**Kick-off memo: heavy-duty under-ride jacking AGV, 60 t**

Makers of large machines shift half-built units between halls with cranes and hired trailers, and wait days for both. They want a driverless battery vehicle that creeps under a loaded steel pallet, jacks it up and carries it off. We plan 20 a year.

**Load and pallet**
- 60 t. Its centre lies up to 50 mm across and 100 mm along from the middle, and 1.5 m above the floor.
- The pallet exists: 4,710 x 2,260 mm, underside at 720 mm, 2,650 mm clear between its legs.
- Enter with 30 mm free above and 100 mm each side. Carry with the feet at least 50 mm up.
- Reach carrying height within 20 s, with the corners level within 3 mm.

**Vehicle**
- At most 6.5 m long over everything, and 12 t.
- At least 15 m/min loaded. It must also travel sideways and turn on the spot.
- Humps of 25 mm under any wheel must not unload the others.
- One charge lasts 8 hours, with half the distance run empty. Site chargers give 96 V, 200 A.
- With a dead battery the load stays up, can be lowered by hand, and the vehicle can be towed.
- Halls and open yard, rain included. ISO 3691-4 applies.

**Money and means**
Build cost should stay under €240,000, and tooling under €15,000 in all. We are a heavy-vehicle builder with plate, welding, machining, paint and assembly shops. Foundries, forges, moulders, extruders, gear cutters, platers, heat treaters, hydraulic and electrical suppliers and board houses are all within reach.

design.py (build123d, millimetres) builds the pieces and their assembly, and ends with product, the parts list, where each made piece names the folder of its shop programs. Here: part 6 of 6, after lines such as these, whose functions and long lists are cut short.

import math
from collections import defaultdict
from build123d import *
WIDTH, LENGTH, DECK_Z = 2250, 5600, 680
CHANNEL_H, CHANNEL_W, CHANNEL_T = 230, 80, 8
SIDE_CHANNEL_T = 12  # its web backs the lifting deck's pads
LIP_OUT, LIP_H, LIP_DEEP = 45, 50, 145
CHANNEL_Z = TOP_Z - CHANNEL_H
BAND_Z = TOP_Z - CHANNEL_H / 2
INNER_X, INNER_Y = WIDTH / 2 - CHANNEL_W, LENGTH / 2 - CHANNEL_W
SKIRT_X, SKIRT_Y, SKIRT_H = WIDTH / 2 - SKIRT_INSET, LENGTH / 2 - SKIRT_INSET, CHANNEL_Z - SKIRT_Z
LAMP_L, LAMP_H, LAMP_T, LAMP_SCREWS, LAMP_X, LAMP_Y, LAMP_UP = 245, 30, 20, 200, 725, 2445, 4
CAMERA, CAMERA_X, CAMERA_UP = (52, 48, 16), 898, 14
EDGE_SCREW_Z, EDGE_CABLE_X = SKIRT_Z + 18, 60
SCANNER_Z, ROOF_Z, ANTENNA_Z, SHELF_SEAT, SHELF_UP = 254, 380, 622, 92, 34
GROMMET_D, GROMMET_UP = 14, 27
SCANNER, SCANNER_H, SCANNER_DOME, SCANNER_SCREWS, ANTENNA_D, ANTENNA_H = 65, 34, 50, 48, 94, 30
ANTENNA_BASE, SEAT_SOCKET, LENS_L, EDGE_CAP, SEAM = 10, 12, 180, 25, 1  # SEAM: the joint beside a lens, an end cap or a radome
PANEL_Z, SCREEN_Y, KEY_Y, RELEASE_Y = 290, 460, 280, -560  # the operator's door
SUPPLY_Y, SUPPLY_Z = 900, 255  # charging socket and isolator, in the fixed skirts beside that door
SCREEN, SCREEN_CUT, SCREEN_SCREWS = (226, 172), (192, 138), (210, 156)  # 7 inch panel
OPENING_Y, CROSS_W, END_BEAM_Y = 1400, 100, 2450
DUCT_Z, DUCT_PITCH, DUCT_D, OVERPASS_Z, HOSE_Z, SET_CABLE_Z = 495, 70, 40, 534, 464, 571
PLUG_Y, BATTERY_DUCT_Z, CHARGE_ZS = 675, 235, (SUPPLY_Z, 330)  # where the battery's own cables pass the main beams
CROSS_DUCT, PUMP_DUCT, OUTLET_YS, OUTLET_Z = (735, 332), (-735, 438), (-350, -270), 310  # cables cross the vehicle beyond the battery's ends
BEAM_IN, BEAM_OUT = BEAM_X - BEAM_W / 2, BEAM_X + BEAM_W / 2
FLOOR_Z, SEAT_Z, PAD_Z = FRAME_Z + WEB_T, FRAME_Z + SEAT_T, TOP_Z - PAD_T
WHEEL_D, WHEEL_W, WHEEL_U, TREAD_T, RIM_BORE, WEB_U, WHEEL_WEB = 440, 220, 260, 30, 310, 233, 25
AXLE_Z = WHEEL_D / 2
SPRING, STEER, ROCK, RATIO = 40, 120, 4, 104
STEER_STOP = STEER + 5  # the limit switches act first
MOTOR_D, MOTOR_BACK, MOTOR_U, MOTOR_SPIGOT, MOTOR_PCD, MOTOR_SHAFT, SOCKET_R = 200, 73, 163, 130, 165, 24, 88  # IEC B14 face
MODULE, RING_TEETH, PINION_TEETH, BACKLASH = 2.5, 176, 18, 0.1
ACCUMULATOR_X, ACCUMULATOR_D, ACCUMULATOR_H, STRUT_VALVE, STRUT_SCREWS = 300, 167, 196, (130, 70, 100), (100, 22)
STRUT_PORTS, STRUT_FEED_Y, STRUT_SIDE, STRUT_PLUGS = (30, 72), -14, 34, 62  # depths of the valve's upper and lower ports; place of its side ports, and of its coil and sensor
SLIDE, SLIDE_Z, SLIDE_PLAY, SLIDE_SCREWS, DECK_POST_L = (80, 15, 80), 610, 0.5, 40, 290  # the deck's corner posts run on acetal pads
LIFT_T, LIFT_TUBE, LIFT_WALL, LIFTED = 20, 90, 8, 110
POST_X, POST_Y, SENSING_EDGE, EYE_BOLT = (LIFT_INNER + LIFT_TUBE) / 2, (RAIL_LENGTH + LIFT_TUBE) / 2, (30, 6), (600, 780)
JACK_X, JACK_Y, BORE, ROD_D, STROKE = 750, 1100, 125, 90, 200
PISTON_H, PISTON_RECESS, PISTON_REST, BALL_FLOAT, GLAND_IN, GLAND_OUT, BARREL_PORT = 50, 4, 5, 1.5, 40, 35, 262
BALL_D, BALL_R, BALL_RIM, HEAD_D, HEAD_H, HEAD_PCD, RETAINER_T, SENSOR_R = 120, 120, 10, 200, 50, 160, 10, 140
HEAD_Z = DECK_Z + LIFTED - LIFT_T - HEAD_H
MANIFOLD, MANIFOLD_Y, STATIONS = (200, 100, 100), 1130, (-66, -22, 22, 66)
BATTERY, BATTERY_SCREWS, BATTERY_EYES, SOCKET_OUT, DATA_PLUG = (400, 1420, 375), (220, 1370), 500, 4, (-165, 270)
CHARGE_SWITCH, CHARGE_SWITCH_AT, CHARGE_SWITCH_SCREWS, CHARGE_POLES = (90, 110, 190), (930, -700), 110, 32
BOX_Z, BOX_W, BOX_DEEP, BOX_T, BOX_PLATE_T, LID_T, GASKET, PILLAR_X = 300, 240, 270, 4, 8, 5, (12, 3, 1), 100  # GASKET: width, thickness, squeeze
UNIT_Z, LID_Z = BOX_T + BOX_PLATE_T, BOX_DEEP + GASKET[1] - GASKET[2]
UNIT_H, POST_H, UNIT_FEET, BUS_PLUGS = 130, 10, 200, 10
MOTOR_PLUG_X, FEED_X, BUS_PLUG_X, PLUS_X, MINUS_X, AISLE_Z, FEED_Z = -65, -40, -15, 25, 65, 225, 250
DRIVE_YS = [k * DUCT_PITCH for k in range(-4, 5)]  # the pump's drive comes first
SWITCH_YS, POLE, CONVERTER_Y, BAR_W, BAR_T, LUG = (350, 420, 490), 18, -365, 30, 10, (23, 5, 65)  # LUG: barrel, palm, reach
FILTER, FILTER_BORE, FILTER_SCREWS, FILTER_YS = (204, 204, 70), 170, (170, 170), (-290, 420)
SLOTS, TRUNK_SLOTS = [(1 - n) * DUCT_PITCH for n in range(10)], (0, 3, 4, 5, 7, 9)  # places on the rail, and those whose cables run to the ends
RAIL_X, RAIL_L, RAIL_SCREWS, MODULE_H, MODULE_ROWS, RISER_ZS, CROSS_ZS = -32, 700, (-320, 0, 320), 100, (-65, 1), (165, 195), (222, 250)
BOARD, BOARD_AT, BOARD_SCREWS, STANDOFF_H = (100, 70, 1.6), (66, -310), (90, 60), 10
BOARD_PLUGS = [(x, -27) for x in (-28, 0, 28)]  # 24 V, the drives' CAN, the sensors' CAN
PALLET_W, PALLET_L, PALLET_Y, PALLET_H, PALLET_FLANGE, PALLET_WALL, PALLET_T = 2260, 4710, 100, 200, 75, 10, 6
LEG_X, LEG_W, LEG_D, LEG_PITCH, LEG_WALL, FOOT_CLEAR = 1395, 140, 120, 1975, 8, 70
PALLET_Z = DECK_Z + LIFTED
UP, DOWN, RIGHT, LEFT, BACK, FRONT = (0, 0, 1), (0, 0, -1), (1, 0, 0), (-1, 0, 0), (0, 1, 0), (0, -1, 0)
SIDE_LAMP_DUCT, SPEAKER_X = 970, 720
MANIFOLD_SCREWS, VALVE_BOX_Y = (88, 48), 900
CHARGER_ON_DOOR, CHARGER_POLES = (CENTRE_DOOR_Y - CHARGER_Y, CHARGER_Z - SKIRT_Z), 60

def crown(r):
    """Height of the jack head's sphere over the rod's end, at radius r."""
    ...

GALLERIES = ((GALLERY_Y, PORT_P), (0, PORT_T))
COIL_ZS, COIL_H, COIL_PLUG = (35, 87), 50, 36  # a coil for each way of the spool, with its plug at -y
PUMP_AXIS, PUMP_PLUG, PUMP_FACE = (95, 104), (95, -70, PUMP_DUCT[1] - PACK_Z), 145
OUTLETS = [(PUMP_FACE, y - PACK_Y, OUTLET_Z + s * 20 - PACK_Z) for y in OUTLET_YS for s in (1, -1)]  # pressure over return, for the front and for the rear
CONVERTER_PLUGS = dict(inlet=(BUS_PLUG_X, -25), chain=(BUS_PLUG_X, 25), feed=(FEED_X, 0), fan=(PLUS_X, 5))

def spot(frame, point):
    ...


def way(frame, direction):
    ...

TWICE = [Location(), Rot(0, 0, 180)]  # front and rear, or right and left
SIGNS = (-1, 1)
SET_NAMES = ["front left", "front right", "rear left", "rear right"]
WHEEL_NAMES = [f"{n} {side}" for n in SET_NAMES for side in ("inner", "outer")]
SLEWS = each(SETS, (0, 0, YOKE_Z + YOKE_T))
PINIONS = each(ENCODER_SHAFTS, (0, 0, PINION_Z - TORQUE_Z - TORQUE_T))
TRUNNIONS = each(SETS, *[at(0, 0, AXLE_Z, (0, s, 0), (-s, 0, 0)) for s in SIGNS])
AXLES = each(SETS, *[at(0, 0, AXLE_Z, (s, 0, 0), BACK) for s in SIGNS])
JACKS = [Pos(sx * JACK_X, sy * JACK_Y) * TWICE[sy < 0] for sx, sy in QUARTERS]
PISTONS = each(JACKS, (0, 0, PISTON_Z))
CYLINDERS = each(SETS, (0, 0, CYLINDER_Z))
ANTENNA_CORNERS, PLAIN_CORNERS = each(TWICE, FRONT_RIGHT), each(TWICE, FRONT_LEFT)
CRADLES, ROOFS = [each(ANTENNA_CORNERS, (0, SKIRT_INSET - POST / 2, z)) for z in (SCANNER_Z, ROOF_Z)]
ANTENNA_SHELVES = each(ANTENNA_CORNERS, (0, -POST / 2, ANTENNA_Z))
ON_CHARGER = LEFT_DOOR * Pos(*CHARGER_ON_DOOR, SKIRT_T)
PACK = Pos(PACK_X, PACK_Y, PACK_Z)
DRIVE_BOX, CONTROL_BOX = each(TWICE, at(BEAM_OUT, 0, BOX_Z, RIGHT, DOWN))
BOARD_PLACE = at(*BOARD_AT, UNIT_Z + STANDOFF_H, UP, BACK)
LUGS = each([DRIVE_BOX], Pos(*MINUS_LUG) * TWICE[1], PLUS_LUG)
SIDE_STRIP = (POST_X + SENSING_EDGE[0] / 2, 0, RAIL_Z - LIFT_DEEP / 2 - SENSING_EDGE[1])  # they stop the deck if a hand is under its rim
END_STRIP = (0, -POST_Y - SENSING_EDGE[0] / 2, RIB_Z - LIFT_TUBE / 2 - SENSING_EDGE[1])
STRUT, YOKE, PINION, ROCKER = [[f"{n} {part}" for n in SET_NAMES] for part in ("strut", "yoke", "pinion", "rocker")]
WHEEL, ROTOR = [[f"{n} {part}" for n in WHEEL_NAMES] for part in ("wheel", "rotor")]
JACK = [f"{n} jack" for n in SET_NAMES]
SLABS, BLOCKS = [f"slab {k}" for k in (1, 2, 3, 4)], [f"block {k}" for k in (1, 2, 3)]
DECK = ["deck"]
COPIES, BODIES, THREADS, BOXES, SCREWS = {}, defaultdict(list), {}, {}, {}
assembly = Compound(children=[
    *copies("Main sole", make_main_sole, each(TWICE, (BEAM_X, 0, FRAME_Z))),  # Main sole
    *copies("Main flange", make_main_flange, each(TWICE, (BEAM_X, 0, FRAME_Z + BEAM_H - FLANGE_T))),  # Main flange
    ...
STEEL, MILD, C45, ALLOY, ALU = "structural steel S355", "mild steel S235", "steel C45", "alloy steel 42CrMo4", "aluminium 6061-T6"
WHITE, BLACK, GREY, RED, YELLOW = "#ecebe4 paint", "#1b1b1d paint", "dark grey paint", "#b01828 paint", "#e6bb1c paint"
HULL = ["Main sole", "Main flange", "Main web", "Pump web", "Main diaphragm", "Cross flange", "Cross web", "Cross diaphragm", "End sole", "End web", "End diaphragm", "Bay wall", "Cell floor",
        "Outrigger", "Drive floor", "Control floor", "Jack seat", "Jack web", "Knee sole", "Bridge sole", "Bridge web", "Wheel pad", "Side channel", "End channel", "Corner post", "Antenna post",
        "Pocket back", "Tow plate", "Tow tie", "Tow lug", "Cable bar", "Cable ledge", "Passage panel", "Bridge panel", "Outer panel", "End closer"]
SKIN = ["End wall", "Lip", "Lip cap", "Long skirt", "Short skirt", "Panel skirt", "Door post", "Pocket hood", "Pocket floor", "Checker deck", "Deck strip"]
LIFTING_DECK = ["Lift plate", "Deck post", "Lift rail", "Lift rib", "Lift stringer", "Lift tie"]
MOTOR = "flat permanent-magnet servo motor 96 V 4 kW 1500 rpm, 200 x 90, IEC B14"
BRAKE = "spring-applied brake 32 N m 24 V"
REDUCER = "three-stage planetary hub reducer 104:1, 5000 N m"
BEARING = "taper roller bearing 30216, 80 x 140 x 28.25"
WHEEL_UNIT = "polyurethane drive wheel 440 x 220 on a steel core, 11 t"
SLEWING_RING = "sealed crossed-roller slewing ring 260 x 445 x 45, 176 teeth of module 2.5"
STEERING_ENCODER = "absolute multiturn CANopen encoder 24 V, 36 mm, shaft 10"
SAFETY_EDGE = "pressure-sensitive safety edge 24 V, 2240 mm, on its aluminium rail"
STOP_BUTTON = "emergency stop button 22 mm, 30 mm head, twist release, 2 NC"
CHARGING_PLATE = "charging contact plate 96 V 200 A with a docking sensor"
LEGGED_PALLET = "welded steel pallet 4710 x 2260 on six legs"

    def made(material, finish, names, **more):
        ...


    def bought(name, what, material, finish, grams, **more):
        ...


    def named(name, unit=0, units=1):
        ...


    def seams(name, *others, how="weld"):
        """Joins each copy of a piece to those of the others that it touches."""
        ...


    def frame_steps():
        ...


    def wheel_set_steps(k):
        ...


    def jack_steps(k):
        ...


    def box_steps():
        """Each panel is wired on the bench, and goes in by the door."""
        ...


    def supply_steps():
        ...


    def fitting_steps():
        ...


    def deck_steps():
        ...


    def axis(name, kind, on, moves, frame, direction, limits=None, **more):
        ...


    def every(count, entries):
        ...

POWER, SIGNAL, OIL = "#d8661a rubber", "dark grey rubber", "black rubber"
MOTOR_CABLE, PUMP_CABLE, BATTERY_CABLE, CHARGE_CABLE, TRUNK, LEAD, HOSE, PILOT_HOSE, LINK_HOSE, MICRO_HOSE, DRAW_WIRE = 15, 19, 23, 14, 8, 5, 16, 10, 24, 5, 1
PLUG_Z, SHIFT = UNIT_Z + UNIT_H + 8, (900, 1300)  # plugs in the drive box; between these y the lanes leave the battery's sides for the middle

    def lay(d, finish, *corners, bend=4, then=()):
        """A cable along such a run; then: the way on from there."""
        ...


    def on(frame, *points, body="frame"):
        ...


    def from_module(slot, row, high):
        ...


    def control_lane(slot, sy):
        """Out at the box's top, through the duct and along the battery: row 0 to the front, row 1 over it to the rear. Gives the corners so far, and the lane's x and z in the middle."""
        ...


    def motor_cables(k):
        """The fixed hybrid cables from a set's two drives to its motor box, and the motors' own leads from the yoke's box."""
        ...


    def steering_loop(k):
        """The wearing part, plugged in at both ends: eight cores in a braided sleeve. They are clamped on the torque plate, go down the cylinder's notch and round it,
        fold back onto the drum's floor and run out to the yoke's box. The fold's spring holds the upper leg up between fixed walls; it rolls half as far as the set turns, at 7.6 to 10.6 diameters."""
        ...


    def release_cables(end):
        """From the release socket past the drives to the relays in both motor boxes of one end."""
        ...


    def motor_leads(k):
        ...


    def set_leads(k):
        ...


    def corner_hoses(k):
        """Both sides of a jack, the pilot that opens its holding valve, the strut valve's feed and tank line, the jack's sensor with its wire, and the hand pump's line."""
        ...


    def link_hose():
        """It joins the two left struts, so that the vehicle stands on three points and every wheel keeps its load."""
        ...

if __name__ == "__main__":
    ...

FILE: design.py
    def end_cables(end):
        sy, turn, cables = SIGNS[end], TWICE[end], []
        for outlet, lane, (gallery, port) in zip(OUTLETS[2 * end:], (-238, -258), GALLERIES):
            (x, y, z), inlet = spot(PACK, outlet), (sy * (MANIFOLD_Y + gallery), FLOOR_Z + port)
            cables.append(lay(HOSE, OIL, (x + 30, y, z), (lane, y, z), (lane, y + sy * 260, HOSE_Z), (lane, sy * 980, HOSE_Z), (lane, *inlet), (-MANIFOLD[0] / 2 - 30, *inlet), bend=3))
        socket, row = FLOOR_Z + 58, sy * (VALVE_BOX_Y - 24)
        for y, coil in zip((VALVE_BOX_Y + 24, VALVE_BOX_Y), COIL_ZS):
            z = FLOOR_Z + MANIFOLD[2] + coil
            cables += [lay(LEAD, SIGNAL, (x0, sy * y, socket), (x0, sy * y, z), (x, sy * 1060, z), (x, sy * (MANIFOLD_Y - COIL_PLUG), z)) for x0, x in zip((-30, -10, 10, 30), STATIONS)]
        (*start, (x, _, z), _), _, _ = control_lane(3, sy)
        cables.append(lay(TRUNK, SIGNAL, *start, (x, sy * 700, z), (x, sy * 800, z + 24), (x, row, z + 24), (-10, row, z + 24), (-10, row, socket)))
        hung, low, wall, inside = CHANNEL_Z - 30, CHANNEL_Z - STRUT_PLUGS, -END_BEAM_Y - 53, END_BEAM_Y - 45
        for slot, entry in ((0, 15 * sy - 45), (7, -15 * sy - 45)):
            start, x, z = control_lane(slot, sy)
            cables.append(lay(TRUNK, SIGNAL, *start, (x, sy * 2230, z), (entry, sy * 2340, hung), (entry, sy * inside, hung)))
        start, x, z = control_lane(9, sy)
        cables += [lay(TRUNK, SIGNAL, *start, (x, sy * 2060, z), *on(turn, (160, -2280, z), (160, -2370, hung - 17), (160, -2685, hung - 17)), *on(ANTENNA_CORNERS[end], (0, 38, 380), (0, 38, ANTENNA_Z + GROMMET_UP)),
                       *on(ANTENNA_SHELVES[end], (0, ANTENNA_D / 2 + SEAT_SOCKET - SHELF_SEAT, GROMMET_UP))),
                   lay(TRUNK, SIGNAL, *on(turn, (16, wall, low), (16, -2700, low), (880, -2700, SCANNER_Z + GROMMET_UP)), *on(CRADLES[end], (0, 80, GROMMET_UP), (0, SCANNER / 2 + SEAT_SOCKET - SHELF_SEAT, GROMMET_UP)))]
        lamp, back = BAND_Z + LAMP_UP, -INNER_Y - CHANNEL_T
        lead = lambda n, y, *rest, z=hung: lay(LEAD, SIGNAL, *on(turn, (16 * n, wall, z), (16 * n, y, z)), *rest)
        for s, corner in ((-1, PLAIN_CORNERS[end]), (1, ANTENNA_CORNERS[end])):
            cables += [lead(4 * s, -2540, *on(turn, (s * SIDE_LAMP_DUCT, -2540, lamp), (s * SIDE_LAMP_DUCT, -LAMP_Y, lamp), (s * (INNER_X + SIDE_CHANNEL_T), -LAMP_Y, lamp))),
                       lead(2 * s, -2640, *on(turn, (s * LAMP_X, -2640, lamp), (s * LAMP_X, back, lamp))),
                       lead(s, -2668, *on(turn, (s * 900, -2668, 400)), *on(corner, (0, -11, 400), (0, -11, BAND_Z - 19)))]
            for n, x, y in ((3, ACCUMULATOR_X - STRUT_SIDE, -2572), (2, ACCUMULATOR_X + STRUT_SIDE, -2588)):  # a strut valve's coil and sensor
                cables.append(lead(n * s, y, *on(turn, (s * x, y, low), (s * x, -END_BEAM_Y - STRUT_VALVE[1] / 2 - 62, low)), z=low))
        rail, rib = SIDE_STRIP[2] + SENSING_EDGE[1] / 2, END_STRIP[2] + SENSING_EDGE[1] / 2
        return cables + [lead(3, -2620, *on(turn, (SPEAKER_X, -2620, hung), (SPEAKER_X, -END_BEAM_Y - 45, hung))),
                         lead(0, -2690, *on(turn, (0, -2690, 640), (CAMERA_X, -2670, BAND_Z + CAMERA_UP), (CAMERA_X, back, BAND_Z + CAMERA_UP))),
                         lead(-3, -2620, *on(turn, (EDGE_CABLE_X, -2620, EDGE_SCREW_Z), (EDGE_CABLE_X, -LENGTH / 2 - LIP_OUT, EDGE_SCREW_Z))),
                         lay(LEAD, SIGNAL, *on(turn, (POST_X, -1260, rail), (900, -1260, rail), (900, -1260, rib), (900, -POST_Y, rib), body=DECK[0])),
                         lay(LEAD, SIGNAL, *on(Location(), (10, sy * POST_Y, rib), (10, sy * 1100, rib), body=DECK[0]), *[(10, sy * y, z) for y, z in ((1100, 460), (2300, 460), (2350, hung), (inside, hung))])]

    def supply_cables():
        battery, inner = BATTERY[0] / 2 + SOCKET_OUT, SKIRT_X - 36  # the battery's sockets; the way behind the right skirt
        on_unit = lambda y, z: math.copysign(SUPPLY_Y - math.sqrt(40 ** 2 - (z - SUPPLY_Z) ** 2), y)  # y of a terminal on the isolator or the charging socket
        minus, plus = [spot(lug, (0, LUG[2], LUG[0] / 2)) for lug in LUGS]
        (pump_y, pump_z), pump = PUMP_DUCT, spot(PACK, PUMP_PLUG)
        cables = [lay(BATTERY_CABLE, POWER, (battery, -PLUG_Y, BATTERY_DUCT_Z), (minus[0], -PLUG_Y, BATTERY_DUCT_Z), minus, bend=3),
                  lay(BATTERY_CABLE, POWER, (battery, PLUG_Y, BATTERY_DUCT_Z), (inner, PLUG_Y, BATTERY_DUCT_Z), (inner, on_unit(1, BATTERY_DUCT_Z), BATTERY_DUCT_Z), bend=3),
                  lay(BATTERY_CABLE, POWER, (inner, on_unit(1, plus[2]), plus[2]), (inner, 745, plus[2]), (plus[0], 745, plus[2]), plus, bend=3),
                  lay(PUMP_CABLE, POWER, *on(DRIVE_BOX, (MOTOR_PLUG_X, DRIVE_YS[0], PLUG_Z + 4), (MOTOR_PLUG_X, DRIVE_YS[0], AISLE_Z), (MOTOR_PLUG_X, -560, AISLE_Z), (BOX_Z - pump_z, pump_y, AISLE_Z)),
                      (pump[0], pump_y, pump_z), pump, bend=3)]
        (x, y), reach = CHARGE_SWITCH_AT, CHARGE_SWITCH[1] / 2 + SOCKET_OUT
        for n, d, finish in ((-1, CHARGE_CABLE, POWER), (0, LEAD, SIGNAL), (1, CHARGE_CABLE, POWER)):  # a pole, the pilot, the other pole
            low, high = [z + n * CHARGE_POLES / 2 for z in CHARGE_ZS]
            pole, lane = spot(ON_CHARGER, (n * CHARGER_POLES / 2, 0, -20)), -1045 if n else -1075
            down = {-1: [], 0: [(lane, pole[1], high + 10)], 1: [(lane, 290, high)]}[n]
            cables += [lay(d, finish, (s * battery, -s * PLUG_Y, z), (s * 620, -s * PLUG_Y, z), (s * 800, s * y, z), (s * (x - reach), s * y, z)) for s, z in ((-1, low), (1, high))]
            cables += [lay(d, finish, (x + reach, y, low), (inner, y, low), (inner, on_unit(-1, low), low)),
                       lay(d, finish, (-x - reach, -y, high), (lane, -y, high), *down, (lane, *pole[1:]), pole, bend=3.5)]

        def across(slot, row, high, side, z):
            """From a module, out at the control box's rear end and through the left beam."""
            start, y = from_module(slot, row, CROSS_ZS[high]), CROSS_DUCT[0] + 12 * side
            return [*start, (start[-1][0], y, start[-1][2]), (-600, y, z)], y

        in_box = lambda x, y, high: on(DRIVE_BOX, (x, y, high), (x, y, PLUG_Z))
        plugs = {name: (x, CONVERTER_Y + y) for name, (x, y) in CONVERTER_PLUGS.items()}
        lower, upper = BOX_Z - BUS_PLUG_X, BOX_Z - FEED_X
        (safety, far), (data, near), (door, _), (feed, _) = across(1, 1, 1, 1, lower), across(2, 1, 0, -1, lower), across(2, 0, 1, 1, upper), across(6, 0, 0, -1, upper)
        cables += [lay(TRUNK, SIGNAL, *safety, (BEAM_OUT + AISLE_Z, far, lower), *in_box(BUS_PLUG_X, SWITCH_YS[1] + BUS_PLUGS, AISLE_Z)),
                   lay(TRUNK, SIGNAL, *data, (-290, near, lower), (-230, 755, DATA_PLUG[1]), (DATA_PLUG[0], 755, DATA_PLUG[1]), (DATA_PLUG[0], BATTERY[1] / 2 + SOCKET_OUT, DATA_PLUG[1])),
                   lay(TRUNK, SIGNAL, *door, (1030, far, upper), (1030, SCREEN_Y, PANEL_Z), (SKIRT_X - 45, SCREEN_Y, PANEL_Z)),
                   lay(TRUNK, POWER, *feed, (BEAM_OUT + FEED_Z, near, upper), *in_box(*plugs["feed"], FEED_Z)),
                   lay(LEAD, POWER, *in_box(*plugs["fan"], 200)[::-1], *on(DRIVE_BOX, (0, FILTER_YS[0], 240), (0, FILTER_YS[0], LID_Z + LID_T))),
                   lay(TRUNK, POWER, *in_box(BUS_PLUG_X, SWITCH_YS[2] - BUS_PLUGS, 200)[::-1], *on(DRIVE_BOX, (8, 445, 200), (8, -350, 200)), *in_box(*plugs["inlet"], 200), bend=3),
                   lay(LEAD, SIGNAL, (SKIRT_X - 25, SCREEN_Y - SCREEN_CUT[0] / 2 + 1, PANEL_Z), (SKIRT_X - 25, KEY_Y + 11, PANEL_Z))]
        chain = [plugs["chain"][1], *[y + s * BUS_PLUGS for y in (*DRIVE_YS, *SWITCH_YS[:2]) for s in SIGNS]]
        cables += [lay(TRUNK, SIGNAL, *in_box(BUS_PLUG_X, a, PLUG_Z + 28)[::-1], *in_box(BUS_PLUG_X, b, PLUG_Z + 28), bend=3) for a, b in zip(chain[::2], chain[1::2])]
        for x, y, z in [spot(BOARD_PLACE, (*p, BOARD[2] + 7)) for p in BOARD_PLUGS]:
            cables.append(lay(LEAD, SIGNAL, *on(CONTROL_BOX, (x, y, z), (x, y, z + 60), (RAIL_X + 55, y, z + 60))))
        for slot in (1, 3, 6, 7, 8):
            cables.append(lay(LEAD, SIGNAL, *on(CONTROL_BOX, *[(RAIL_X + x, SLOTS[slot] - DUCT_PITCH / 2 + y, UNIT_Z + 45) for x, y in ((55, -22), (85, -22), (85, 22), (55, 22))])))
        return cables

    SUSPENSION, STEERING, ROCKING, SENSING, LIFT = [[f"{n} {part}" for n in SET_NAMES] for part in ("suspension", "steering", "tilt", "encoder", "lift")]
    DRIVE, MOTOR_SPIN = [[f"{n} {part}" for n in WHEEL_NAMES] for part in ("drive", "motor")]

    def steered(angle):
        """Each set turns on the spot as its two wheels run against each other."""
        return {**dict.fromkeys(STEERING, angle), **{joint: -way(axle, UP)[0] * angle * WHEEL_U / AXLE_Z for joint, axle in zip(DRIVE, AXLES)}}

    product = {
        "name": "Heavy-duty under-ride jacking AGV, 60 t",
        "yearly": 20,
        "pieces": {
            **made(STEEL, WHITE, HULL),
            **made(MILD, WHITE, SKIN + ["Wheel door", "Operator door", "Charging door", "Antenna shelf"]),
            **made(MILD, BLACK, ["Deck coaming", "Scanner cradle"]),
            **made(MILD, GREY, ["Scanner roof", "Cable drum", "Drum floor"]),
            **made(STEEL, BLACK, LIFTING_DECK + ["Battery tray", "Jack base", "Jack barrel", "Jack retainer"]),
            **made(STEEL, GREY, ["Mount flange", "Spring cylinder", "Cylinder cap", "Torque plate", "Stop doubler", "Stop post", "Yoke ring", "Yoke cheek", "Lock arm", "Carrier tube", "Trunnion boss"]),
            **made(C45, "chrome", ["Jack rod", "Plunger"]),
            **made(ALLOY, "chrome", ["Guide shaft"]),
            **made(C45, "zinc steel", ["Tow pin", "Manifold"]),
            **made(MILD, "zinc steel", ["Strut pipe", "Slide shim"]),
            **made(C45, "blackened steel", ["Jack piston", "Jack gland", "Jack pad", "Saddle screw", "Encoder pinion"]),
            **made("ductile iron", GREY, ["Hub"]),
            **made(ALLOY, "steel", ["Rocker pin", "Spindle", "Bearing spacer", "Jack ball"]),
            **made("phosphor bronze", "bronze", ["Rocker bush", "Guide sleeve"]),
            **made(ALU, "#c8202c paint", ["Stop cup"]),
            **made(MILD, "light grey paint", ["Drive box", "Control box", "Drive hood", "Control hood"]),
            **made("acetal (POM)", "black plastic", ["Slide pad"]),
            **made(ALU, "aluminium", ["Drive panel", "Control panel", "Drive lid", "Control lid"]),
            **made("copper", "copper", ["Busbar", "Link bar"]),
            **made("FR4", "green plastic", ["Motion controller"]),
            # Screws from M8 up are class 10.9; every screw and the cylinder caps are set with threadlocker. The lift plates' paint is sanded with grit, for grip.
            **{name: {"bought": size, **({"finish": "zinc steel"} if "ISO7380" in size else {})} for name, size in SCREWS.items()},
            "Pinion screw": {"bought": "ISO4026 M4x8"},
            "Lock nut": {"bought": "ISO4032 M16"},
            "Reducer O-ring": {"bought": "ORING 148x3"},
            "Gland O-ring": {"bought": "ORING 121x4"},
            "Piston O-ring": {"bought": "ORING 20x3"},
            "Cap O-ring": {"bought": "ORING 177x3"},
            **bought("Gland back-up ring", "spiral PTFE back-up ring 121.6 x 128 x 1.5", "PTFE", "white plastic", 4, flexible=True),
            **bought("Cap back-up ring", "spiral PTFE back-up ring 177.2 x 182 x 1.5", "PTFE", "white plastic", 4, flexible=True),
            **bought("Rocker dowel", "hardened pull dowel ISO 8735, 30 m6 x 75", "steel", "steel", 340),
            **bought("Thrust washer", "support and shim washers DIN 988, 60 x 75, a pack of 3.5 made up to suit", "steel", "steel", 43),
            **bought("Motor case", MOTOR, ALU, "black paint", 4200),
            **bought("Motor stator", MOTOR, "steel", "copper", 4900),
            **bought("Motor rotor", MOTOR, "steel", "steel", 5200),
            **bought("Brake magnet", BRAKE, "steel", "zinc steel", 4300),
            **bought("Brake disc", BRAKE, "steel", "dark grey plastic", 600),
            **bought("Motor encoder", "absolute magnetic motor encoder 5 V, 17 bit", ALU, "black plastic", 60),
            **bought("Reducer housing", REDUCER, "steel", GREY, 9800),
            **bought("Reducer carrier", REDUCER, "steel", "steel", 5000),
            **bought("Reducer sun", REDUCER, "steel", "steel", 950),
            **bought("Bearing cup", BEARING, "steel", "steel", 528),
            **bought("Bearing cone", BEARING, "steel", "steel", 1072),
            **bought("Bearing nut", "self-locking bearing nut KM16, M80x2", "steel", "steel", 400),
            **bought("Hub seal", "radial shaft seal 100 x 140 x 12, NBR", "rubber NBR", "black rubber", 110),
            **bought("Sun seal", "radial shaft seal 38 x 52 x 7, NBR", "rubber NBR", "black rubber", 10),
            **bought("Oil plug", "oil fill and drain plug DIN 906, M14x1.5", "steel", "zinc steel", 10),
            **bought("Cable seal", "slit rubber cable bush for a 31 mm hole and 15 mm cable", "rubber EPDM", "black rubber", 28),
            **bought("Cheek sleeve", "rubber grommet sleeve for a 30 mm hole, 50 long", "rubber EPDM", "black rubber", 11),
            **bought("Core clamp", "two-part strain relief clamp for a 28 x 14 bundle", "PA6", "black plastic", 16),
            **bought("Drum clamp", "strain relief cable clamp for a 14 x 28 bundle, with an M5 insert", "PA6", "black plastic", 20),
            **bought("Yoke box", "motor terminal box 150 V 90 A, IP67, with six keyed single-pole sockets and two M12 sockets", ALU, "aluminium", 900),
            **bought("Motor box", "motor terminal box 150 V 90 A, IP67, with six keyed single-pole sockets, two M12 sockets and a four-pole change-over relay 24 V 6 A for both brakes", ALU, "aluminium", 1200),
            **bought("Drain plug", "breather drain plug M12x1.5, IP66", "brass C360", "chrome", 32),
            **bought("Wheel core", WHEEL_UNIT, "steel", GREY, 72000),
            **bought("Wheel tread", WHEEL_UNIT, "TPU", "#c8641e plastic", 10000),
            **bought("Slewing inner ring", SLEWING_RING, "steel", "steel", 13300),
            **bought("Slewing gear ring", SLEWING_RING, "steel", "steel", 16600),
            **bought("Steering encoder", STEERING_ENCODER, ALU, "aluminium", 110),
            **bought("Encoder shaft", STEERING_ENCODER, "stainless steel 304", "steel", 45),
            **bought("Limit switch", "inductive proximity switch M12, 24 V, normally closed", "brass C360", "chrome", 45),
            **bought("Stroke sensor", "ultrasonic distance sensor M18, 24 V, 20 to 150 mm", "brass C360", "chrome", 60),
            **bought("Set box", "M12 sensor and CAN distribution box 24 V, IP67", "PA6", "black plastic", 120),
            **bought("Grease nipple", "cone-head lubricating nipple M12x1", "steel", "zinc steel", 11),
            **bought("Pipe nipple", "seamless pipe nipple R1/2, schedule 80, 254 long, 250 bar", "steel", "zinc steel", 400),
            **bought("Pipe union", "female cutting-ring coupling Rp1/2 to 18 L, ISO 8434-1, 315 bar", "steel", "zinc steel", 170),
            **bought("Burst valve", "hose-burst valve G3/4 with a DN16 hose end, 350 bar, shuts at 160 L/min", "steel", "zinc steel", 330),
            **bought("Plunger band", "PTFE-faced fabric guide strip 30 x 1.5, 300 MPa, cut for 160", "phenolic laminate", "brown plastic", 29, flexible=True),
            **bought("Head band", "PTFE-faced fabric guide strip 30 x 1.5, 300 MPa, cut for 178", "phenolic laminate", "brown plastic", 31, flexible=True),
            **bought("Plunger seal", "hydraulic rod seal 160 x 175 x 11, polyurethane u-cup, 400 bar", "TPU", "blue plastic", 45),
            **bought("Plunger wiper", "hydraulic wiper seal 160 x 168 x 6, polyurethane", "TPU", "blue plastic", 13),
            **bought("Rod band", "fabric guide strip 25 x 1.5, 300 MPa, cut for 90", "phenolic laminate", "brown plastic", 14, flexible=True),
            **bought("Rod seal", "hydraulic rod seal 90 x 105 x 10, polyurethane u-cup, 400 bar", "TPU", "blue plastic", 23),
            **bought("Rod wiper", "hydraulic wiper seal 90 x 98 x 6, polyurethane", "TPU", "blue plastic", 7),
            **bought("Piston seal", "hydraulic piston seal 125 x 109.5 x 6.3, PTFE on an NBR ring, 400 bar", "rubber NBR", "black rubber", 28),
            **bought("Piston band", "fabric guide strip 15 x 1.5, 300 MPa, cut for 125", "phenolic laminate", "brown plastic", 11, flexible=True),
            **bought("Holding valve", "banjo counterbalance valve 260 bar, pilot ratio 4:1, with a pilot-opened bypass regulated to 1 L/min and hose ends, G1/2", "steel", "zinc steel", 1600),
            **bought("Pilot fitting", "hydraulic hose end M10x1, DN5", "steel", "zinc steel", 28),
            **bought("Jack fitting", "hydraulic hose tee G1/2, DN10 with a DN5 branch", "steel", "zinc steel", 110),
            **bought("Work fitting", "hydraulic hose end M18x1.5, DN10", "steel", "zinc steel", 80),
            **bought("Supply fitting", "hydraulic hose end M18x1.5, DN10", "steel", "zinc steel", 80),
            **bought("Pump fitting", "hydraulic hose end M18x1.5, DN10", "steel", "zinc steel", 80),
            **bought("Feed fitting", "hydraulic hose end M18x1.5, DN10", "steel", "zinc steel", 80),
            **bought("Port plug", "port plug M18x1.5, ISO 9974", "steel", "zinc steel", 65),
            **bought("Feed plug", "port plug M18x1.5, ISO 9974", "steel", "zinc steel", 65),
            **bought("Link plug", "port plug G3/4, ISO 1179", "steel", "zinc steel", 125),
            **bought("Way plug", "expander plug for a 6 mm drilling, 350 bar", "steel", "steel", 1.4),
            **bought("Cartridge valve", "proportional 4/3 cartridge valve with two coils 24 V 1.2 A, A and B to tank in the centre, cavity C-10-4, 250 bar, 20 L/min", "steel", "black plastic", 950),
            **bought("Trim valve", "proportional 4/3 cartridge valve with two coils 24 V 1.2 A, closed centre, cavity C-10-4, 250 bar, 10 L/min", "steel", "black plastic", 950),
            **bought("Pressure sensor", "pressure sensor 24 V, 250 bar, M18x1.5", "stainless steel 304", "steel", 130),
            **bought("Valve controller", "CAN valve controller 24 V, 8 proportional outputs with a safe cut-off, 2 analogue inputs, IP67", ALU, "aluminium", 550),
            **bought("Strut valve", "accumulator safety block DN16, 250 bar: normally closed poppet valve 24 V 0.8 A and a 9.6 L/min flow regulator in its feed, relief valve set to 130 bar to its own tank port", "steel", "zinc steel", 7500),
            **bought("Accumulator", "diaphragm accumulator 2 L, 210 bar, charged to 75 bar, G3/4", "steel", BLACK, 6600),
            **bought("Lift sensor", "draw-wire position sensor 24 V, 500 mm, 0.1 %, IP67", ALU, "aluminium", 350),
            **bought("Wire eye", "eye bolt DIN 580, M8", "steel", "zinc steel", 55),
            **bought("Pack buffer", "rubber buffer 40 x 25, M10 stud and thread", "rubber NR", "black rubber", 85),
            **bought("Power pack", "hydraulic power pack 96 V 7.5 kW, tandem gear pump 20 L/min, relief 200 bar, tank 22 L with breather and sight glass", "steel", GREY, 95000),
            **bought("Return filter", "spin-on return filter 76 x 100, 10 micron, 3/4-16 UNF", "steel", "blue paint", 400),
            **bought("Fill coupling", "capped quick coupling ISO 16028, G1/2; it fills the tank through the filter", "steel", "zinc steel", 260),
            **bought("Hand pump", "cartridge hand pump 2 cm3, 200 bar, with release valve, G1/2", "steel", "zinc steel", 600),
            **bought("Battery", "lithium iron phosphate battery 96 V 350 Ah with management, protection, thermistors and fuses", "steel", "blue paint", 420000),
            **bought("Charge contactor", "two-pole DC contactor 150 V 250 A, normally open, coil 24 V, in its IP65 case", "PA6", "light grey plastic", 2200),
            **bought("Servo drive", "servo drive 96 V, 60 A rated, 120 A peak, CANopen, with brake output and safe torque off", ALU, "black paint", 2000),
            **bought("Pump drive", "pump inverter 96 V, 100 A rated, 150 A peak, CANopen, with safe torque off", ALU, "black paint", 2200),
            **bought("Contactor", "DC contactor 96 V 600 A with precharge, coil 24 V", "PA6", "black plastic", 1100),
            **bought("Main fuse", "fuse holder 150 V DC with a 500 A main fuse and a 20 A branch fuse", "PA6", "white plastic", 900),
            **bought("Converter", "isolated DC converter 96 V to 24 V 60 A, with fused outputs", ALU, "aluminium", 3200),
            **bought("Filter fan", "filter fan 24 V 20 W, 230 m3/h, IP55", "ABS", "light grey plastic", 1400),
            **bought("Outlet filter", "louvred outlet filter, IP55", "ABS", "light grey plastic", 900),
            **bought("Drive gasket", "self-adhesive rubber gasket strip 12 x 3, 2.7 m", "rubber EPDM", "black rubber", 110),
            **bought("Control gasket", "self-adhesive rubber gasket strip 12 x 3, 2 m", "rubber EPDM", "black rubber", 85),
            **bought("Cable lug", "tubular cable lug M8, 150 mm2", "copper", "copper", 95),
            **bought("Box pillar", "hexagon spacer M8 x 260, male and female", "steel", "zinc steel", 350),
            **bought("Motor gland", "split cable gland M32x1.5 for 15 mm", "PA6", "black plastic", 28),
            **bought("Pump gland", "split cable gland M32x1.5 for 19 mm", "PA6", "black plastic", 26),
            **bought("Battery gland", "cable gland M32x1.5 for 23 mm", "PA6", "black plastic", 22),
            **bought("Signal gland", "split cable gland M16x1.5 for 8 mm", "PA6", "black plastic", 8),
            **bought("Trunk gland", "split cable gland M16x1.5 for 8 mm", "PA6", "black plastic", 8),
            **bought("Grommet", "rubber grommet for a 14 mm hole, bore 8", "rubber EPDM", "black rubber", 2),
            **bought("Web grommet", "rubber edge grommet strip for 15 mm plate, 1 m", "rubber EPDM", "black rubber", 170),
            **bought("Bridge grommet", "rubber edge grommet strip for 25 mm plate, 0.3 m", "rubber EPDM", "black rubber", 70),
            **bought("Cable duct", "rubber grommet sleeve for a 40 mm hole, 250 long", "rubber EPDM", "black rubber", 75),
            **bought("Hose duct", "rubber grommet sleeve for a 70 mm hole, 250 long", "rubber EPDM", "black rubber", 130),
            **bought("Lamp grommet", "rubber grommet for a 60 mm hole in 15 mm plate", "rubber EPDM", "black rubber", 10),
            **bought("DIN rail", "top-hat rail EN 60715, 35 x 7.5, 700 long", "steel", "zinc steel", 255),
            **bought("Safety controller", "safety controller 24 V, 20 inputs, 4 outputs, for DIN rail", "PC", "yellow plastic", 900),
            **bought("PLC", "programmable controller 24 V with Ethernet and CANopen, for DIN rail", "PC", "dark grey plastic", 900),
            **bought("CAN hub", "CAN hub with electronic fuses 24 V, 6 ports, for DIN rail", "PC", "light grey plastic", 1200),
            **bought("Ethernet switch", "Ethernet switch 24 V, 5 ports, for DIN rail", "PC", "dark grey plastic", 450),
            **bought("Navigation computer", "fanless industrial computer 24 V 35 W with Ethernet and CAN, for DIN rail", ALU, "aluminium", 1000),
            **bought("Radio", "WLAN and RTK satellite receiver 24 V, for DIN rail", "PC", "dark grey plastic", 450),
            **bought("Board standoff", "hexagon spacer M3 x 10, male and female", "brass C360", "brass", 2),
            **bought("Junction box", "remote safety input and output box 24 V with an Ethernet switch, 16 ports, IP67", "PA6", "light grey plastic", 1200),
            **bought("Speaker", "voice and warning speaker 24 V 15 W, IP65", "ABS", "black plastic", 600),
            **bought("Lamp", "LED light bar 24 V 6 W, 245 mm, IP67", "PC", "#25272a plastic", 170),
            **bought("Camera", "Ethernet camera 24 V 3 W, IP67", ALU, "black plastic", 100),
            **bought("Edge rail", SAFETY_EDGE, ALU, "aluminium", 2200),
            **bought("Edge rubber", SAFETY_EDGE, "rubber EPDM", "black rubber", 3000),
            **bought("Side strip", "self-adhesive pressure-sensitive safety strip 24 V, 30 x 6, 2550 long", "rubber EPDM", "black rubber", 550),
            **bought("End strip", "self-adhesive pressure-sensitive safety strip 24 V, 30 x 6, 1840 long", "rubber EPDM", "black rubber", 400),
            **bought("Stop button body", STOP_BUTTON, "PA6", "black plastic", 14),
            **bought("Stop button head", STOP_BUTTON, "PA6", "red plastic", 9),
            **bought("Stop button nut", STOP_BUTTON, "PA6", "black plastic", 4),
            **bought("Stop button contacts", STOP_BUTTON, "PA6", "black plastic", 28),
            **bought("Scanner", "safety laser scanner 24 V 7 W, 270 degrees, PL d, with two safety outputs and Ethernet, IP67", ALU, "#1c2230 plastic", 265),
            **bought("Antenna", "satellite and WLAN antenna, 94 mm, IP67", "ASA", "white plastic", 220),
            **bought("Charging plate", CHARGING_PLATE, "PA6", "#1f9a5a plastic", 2400),
            **bought("Minus bar", CHARGING_PLATE, "copper", "copper", 830),
            **bought("Plus bar", CHARGING_PLATE, "copper", "copper", 830),
            **bought("Touchscreen", "7 inch touch panel 24 V 8 W, IP65", "PC", "black plastic", 900),
            **bought("Key switch", "key switch 22 mm, 24 V, 2 NO", "zinc", "chrome", 90),
            **bought("Release socket", "capped socket 22 mm, 24 V 16 A, for the brake release", "zinc", "chrome", 110),
            **bought("Charging socket", "charging socket 96 V 200 A with a pilot contact, panel mount", "PA6", "black plastic", 450),
            **bought("Isolator", "battery isolator switch 96 V 600 A, panel mount", "PA6", "red plastic", 700),
            # The pallet and the weights are the customer's load, and no part of the vehicle.
            **bought("Pallet", LEGGED_PALLET, STEEL, YELLOW, 1300000, prop=True),
            **bought("Pallet leg", LEGGED_PALLET, STEEL, RED, 42000, prop=True),
            **bought("Slab weight", "test weight 5 t, slab", "cast iron", "#e2501e paint", 5000000, prop=True),
            **bought("Tall weight", "test weight 5 t, tall block", "cast iron", "#e2501e paint", 5000000, prop=True),
            **bought("Short weight", "test weight 5 t, short block", "cast iron", "#e2501e paint", 5000000, prop=True),
        },
        "bodies": dict(BODIES),
        # MAG welds: fillets of 0.7 times the thinner plate, 12 round the yoke's cheeks, and a filled bevel at the jack barrels and the stop posts.
        # A crossbeam is welded from its open side, with the bridges' webs in it; its panels then close it, welded all round from outside. An end beam's closer is welded through its slots too.
        # The seats of jacks, mount flanges and slewing rings, the yokes' thrust faces and the deck posts' sliding faces are machined after welding.
        "joins": [
            *seams("Main sole", "Main web", "Pump web", "Main diaphragm", "Cell floor", "Drive floor", "Control floor", "Jack seat", "Cross flange"),
            *seams("Main flange", "Main web", "Pump web", "Cross web"),
            *[seam for web in ("Main web", "Pump web") for seam in seams(web, "Main diaphragm", "Cable bar", "Cable ledge", "Bay wall", "Outrigger", "Cross web", "Jack seat")],
            *seams("Jack web", "Jack seat", "Outrigger", "Cross web"),
            *seams("Cross flange", "Cross web", "Cross diaphragm", "Bridge web", "Passage panel", "Bridge panel", "Outer panel", "Wheel pad", "End web", "End closer", "Side channel", "Deck coaming"),
            *seams("Cross web", "Cross diaphragm", "Bridge web", "Side channel", "Jack seat"),
            *seams("Bridge web", "Passage panel", "Bridge panel", "Outer panel", "Knee sole", "Bridge sole", "Wheel pad", "End web"),
            *seams("Bridge panel", "Knee sole"),
            *seams("Outer panel", "Side channel"),
            *seams("End web", "End sole", "End diaphragm", "Bridge sole", "Side channel"),
            *seams("End closer", "End sole", "End diaphragm", "Side channel", "Tow tie"),
            *seams("End sole", "End diaphragm"),
            *seams("Outrigger", "Side channel", "Drive floor", "Control floor"),
            *seams("Corner post", "Side channel", "End channel"),
            *seams("Antenna post", "Side channel", "End channel"),
            *seams("Tow plate", "End channel", "Tow lug"),
            *seams("Tow tie", "End channel"),
            *seams("End wall", "End channel", "Side channel", "Lip", "Pocket hood", "Pocket floor"),
            *seams("Pocket back", "Pocket hood", "Pocket floor", "End sole"),
            *seams("Lip", "Lip cap"),
            *seams("Side channel", "Long skirt", "Short skirt", "Panel skirt", "Door post", "Deck strip", "Checker deck"),
            *seams("Checker deck", "End channel", "Deck coaming"),
            *seams("Lift plate", "Lift plate", "Deck post", "Lift rail", "Lift rib", "Lift stringer", "Lift tie"),
            *seams("Lift stringer", "Lift tie"),
            *seams("Lift rib", "Lift rail", "Lift stringer"),
            *seams("Deck post", "Lift rail", "Lift rib"),
            *seams("Jack base", "Jack barrel"),
            *seams("Torque plate", "Stop doubler", "Stop post"),
            *seams("Stop doubler", "Stop post"),
            *seams("Yoke ring", "Yoke cheek", "Lock arm"),
            *seams("Cable drum", "Drum floor"),
            *seams("Drive box", "Drive hood"),
            *seams("Control box", "Control hood"),
            *seams("Carrier tube", "Trunnion boss"),
            *seams("Pallet", "Pallet leg"),
            *seams("Rocker bush", "Trunnion boss", how="press"),
            *seams("Guide sleeve", "Torque plate", how="press"),
            *seams("Rocker dowel", "Yoke cheek", how="press"),
            *seams("Hub", "Bearing cup", "Hub seal", how="press"),
            *seams("Spindle", "Sun seal", how="press"),
            *seams("Carrier tube", "Cable seal", how="press"),
            *seams("Yoke cheek", "Cheek sleeve", how="press"),
            *seams("Strut pipe", "Pipe union", "Strut valve", how="crimp"),  # a cutting ring bites each end; its nut undoes
            *seams("Manifold", "Way plug", how="press"),
            *seams("Spring cylinder", "Plunger seal", how="press"),  # it sits in a groove by its own squeeze
            *seams("Jack gland", "Rod seal", "Gland O-ring", how="press"),  # they sit in grooves by their own squeeze
            *seams("Charging plate", "Minus bar", "Plus bar", how="glue"),  # potted by their maker
            *[seam for pair in (("Drive lid", "Drive gasket"), ("Control lid", "Control gasket"), ("Lift rail", "Side strip"), ("Lift rib", "End strip")) for seam in seams(*pair, how="glue")],
            *seams("DIN rail", "Safety controller", "PLC", "CAN hub", "Ethernet switch", "Navigation computer", "Radio", how="snap"),
            *[[f"Tow pin-{k + 1}", f"Tow lug-{2 * k + 2}", "rests"] for k in (0, 1)],
        ],
        "joints": [
            *every(4, lambda k: [
                axis(SUSPENSION[k], "slide", "frame", STRUT[k], CYLINDERS[k], UP, [-SPRING, SPRING]),
                # It has no drive of its own: the two wheels turn it and their brakes hold it, through the floor
                axis(STEERING[k], "hinge", STRUT[k], YOKE[k], SLEWS[k], UP, [-STEER_STOP, STEER_STOP]),
                axis(SENSING[k], "hinge", STRUT[k], PINION[k], PINIONS[k], UP),
                axis(ROCKING[k], "hinge", YOKE[k], ROCKER[k], TRUNNIONS[2 * k], BACK, [-ROCK, ROCK], holds_by="load", after={SUSPENSION[k]: SPRING}),
                axis(LIFT[k], "slide", "frame", JACK[k], PISTONS[k], UP, [-LIFTED, STROKE - LIFTED])]),
            *every(8, lambda k: [
                axis(DRIVE[k], "hinge", ROCKER[k // 2], WHEEL[k], AXLES[k] * Pos(0, 0, WHEEL_U), RIGHT),
                axis(MOTOR_SPIN[k], "hinge", ROCKER[k // 2], ROTOR[k], AXLES[k] * Pos(0, 0, MOTOR_U), RIGHT)]),
            axis("deck guide", "slide", "frame", DECK[0], Pos(0, 0, SLIDE_Z), UP, [-LIFTED, STROKE - LIFTED]),
            axis("set down", "slide", DECK[0], "pallet", Pos(0, PALLET_Y, PALLET_Z), UP, [0, 300], loose=True),
            *[axis(f"{slab} off", "slide", "pallet", slab, place, UP, [0, 300], loose=True) for slab, place in zip(SLABS, COPIES["Slab weight"])],
            *[axis(f"{top} off", "slide", SLABS[k], top, place, UP, [0, 300], loose=True) for top, k, place in zip(BLOCKS, (0, 2, 1), COPIES["Tall weight"] + COPIES["Short weight"])],
        ],
        # The deck lies on the four ball heads, and the valves keep the jacks level
        "loops": [{"between": [JACK[k], DECK[0]], "type": "ball", "at": spot(JACKS[k], (0, 0, HEAD_Z + BALL_FLOAT + BALL_RIM / 2)), "axis": UP} for k in range(4)],
        "stops": every(4, lambda k: [
            {"joint": SUSPENSION[k], "at": SPRING, "between": [f"Spring cylinder-{k + 1}", f"Mount flange-{k + 1}"]},
            {"joint": SUSPENSION[k], "at": -SPRING, "between": [f"Spring cylinder-{k + 1}", f"Plunger-{k + 1}"]},
            *[{"joint": STEERING[k], "at": s * STEER_STOP, "between": [f"Yoke ring-{k + 1}", f"Stop post-{k + 1}"]} for s in SIGNS],
            *[{"joint": ROCKING[k], "at": s * ROCK, "between": [f"Carrier tube-{k + 1}", f"Rocker dowel-{4 * k + 1}"]} for s in SIGNS],
            {"joint": LIFT[k], "at": -LIFTED, "between": [f"Jack piston-{k + 1}", f"Jack base-{k + 1}"]},
            {"joint": LIFT[k], "at": STROKE - LIFTED, "between": [f"Jack piston-{k + 1}", f"Jack gland-{k + 1}"]}]),

        "couples": [
            *[{"follows": SENSING[k], "drive": STEERING[k], "ratio": -RING_TEETH / PINION_TEETH, "between": [f"Encoder pinion-{k + 1}", f"Slewing gear ring-{k + 1}"]} for k in range(4)],
            *[{"follows": MOTOR_SPIN[k], "drive": DRIVE[k], "ratio": -RATIO, "between": [f"Reducer sun-{k + 1}", f"Reducer housing-{k + 1}"], "unit": True} for k in range(8)],
        ],
        "drives": [
            *[{"joint": DRIVE[k], "by": [f"Motor stator-{k + 1}", f"Motor rotor-{k + 1}"], "rated": 2300, "peak": 4600, "speed": 87, "brake": True} for k in range(8)],
            # Rated at 170 bar, peak at the pump's relief of 200; the brake is the counterbalance valve
            *[{"joint": LIFT[k], "by": [f"Jack barrel-{k + 1}", f"Jack piston-{k + 1}"], "rated": 208000, "peak": 245000, "speed": 7, "brake": True} for k in range(4)],
            # Rated at the wheels' 22 t, 107 bar, peak at the strut valve's relief of 130; the brake is its poppet
            *[{"joint": SUSPENSION[k], "by": [f"Plunger-{k + 1}", f"Spring cylinder-{k + 1}"], "rated": 216000, "peak": 261000, "speed": 8, "brake": True} for k in range(4)],
        ],
        "tools": [{"on": f"Jack ball-{k + 1}", "at": spot(JACKS[k], (0, 0, HEAD_Z + BALL_FLOAT + crown(0))), "payload_kg": 15000} for k in range(4)],
        "rolls": {"along": FRONT, "wheels": [[DRIVE[k], f"Wheel tread-{k + 1}"] for k in range(8)]},
        # Supply rails
        #   96 V, 500 A fuse: battery, isolator and two contactors in series (600 A each), 150 mm2 cables, 30 x 10 busbars, eight servo drives and the pump's drive.
        #     The wheels draw 370 A rated and 740 A for 10 s, the pump 87 A; the deck is not lifted under way.
        #   96 V, 200 A: charging plate and socket, each through a two-pole contactor of its own. Only the plate's docking sensor closes the one, and only the socket's pilot the other,
        #     so the bare bars are dead unless a charger covers them.
        #   24 V, 60 A: converter (fed from the 20 A branch fuse, ahead of the contactors). 16 A to the drives' chain (2 x 2.5 mm2, with CAN and torque-off pairs) for the brakes; 1 A to the fan;
        #     30 A to the CAN hub's electronic fuses, and from there from module to module and in every trunk.
        #   24 V, 16 A from outside: the release socket's own lines (2 x 2.5 mm2) pull in a relay in each motor box, which takes both brakes off their drives and puts them on that line.
        #     With the four lock bolts run up into the stop posts, the vehicle is then towed without its battery.
        #   5 V and 3.3 V, 0.5 A: made on the motion controller.
        # Loads and inputs
        #   Wheel motors, brakes and encoders: one servo drive and one hybrid cable (3 x 6 mm2 for 43 A, and 86 A for 10 s; brake pair; encoder pairs) each. Pump motor: its drive and 3 x 16 mm2.
        #     Across the steering joint each motor has three 6 mm2 chain cores and one screened signal cable, from its motor box to its yoke's box.
        #   Steering encoders, limit switches, stroke sensors: their set box, and its trunk to the CAN hub.
        #   Cartridge and trim valves (two coils, two outputs and two leads each) and lift sensors: the valve controller of their end, and its trunk to the PLC.
        #   Stop buttons, the scanners' safety outputs, edges, the deck's strips, strut valves, pressure sensors, lamps, speaker: the junction box of their end, and its trunk to the safety controller.
        #   Scanner and camera data: the same box, and its second trunk to the Ethernet switch and the navigation computer. Antennas: radio. Touchscreen, key switch and battery management: PLC.
        #   The safety controller feeds both contactor coils, the drives' torque-off chain and the supply of all valve coils: a stop button, an edge or a scanner's field cuts them all,
        #     the brakes close, and the seat valves hold deck and struts. Each scanner watches one end and one side.
        # Hydraulics
        #   A strut is piped in steel to its valve, where accumulator and relief are always open to it. The gas takes oil above 75 bar only: 60 t sink the frame by 9 mm.
        #     Its height is trimmed through the poppet, the flow regulator (8 mm/s) and a closed-centre spool. The link hose has a burst valve at each end.
        #   Without power, the hand pump behind the left door opens the bypasses of all four holding valves, and the deck sinks at 1.4 mm/s through the spools' open centres.
        "cables": [*every(4, motor_cables), *every(4, steering_loop), *every(2, release_cables), *every(8, motor_leads), *every(4, set_leads), *every(4, corner_hoses), link_hose(), *every(2, end_cables), *supply_cables()],
        "order": [*frame_steps(), *every(4, wheel_set_steps), *every(4, jack_steps), *box_steps(), *supply_steps(), *fitting_steps(), *deck_steps()],
        "show": [
            {"move": {LIFT[0]: -FOOT_CLEAR}, "seconds": 0.6},
            {"move": {LIFT[0]: -LIFTED, "set down": LIFTED - FOOT_CLEAR}, "seconds": 0.4},
            {"move": {LIFT[0]: -FOOT_CLEAR, "set down": 0}, "seconds": 0.4},
            {"move": {LIFT[0]: STROKE - LIFTED}, "seconds": 1},
            {"move": steered(90), "seconds": 1},
            {"move": steered(0), "seconds": 1},
            {"move": {"roll": 700, SUSPENSION[0]: 30, ROCKING[0]: 3}, "seconds": 1},
            {"move": {"roll": 1400, SUSPENSION[0]: 0, ROCKING[0]: 0, LIFT[0]: 0}, "seconds": 1},
        ],
        # At 60 t the load's centre lies within 75 mm across and 150 mm along of the deck's; the struts' pressure sensors check it before the vehicle moves.
        "carries": [{"on": named("Lift plate"), "newtons": 60_000 * 9.81}],
        "spec": {"grams": 10_000_000, "volts": 96, "run_hours": 8, "loads": [{"in": copy, "bar": bar} for copy, bar in (("Jack barrel-1", 200), ("Manifold-1", 200), ("Spring cylinder-1", 160))]},
    }
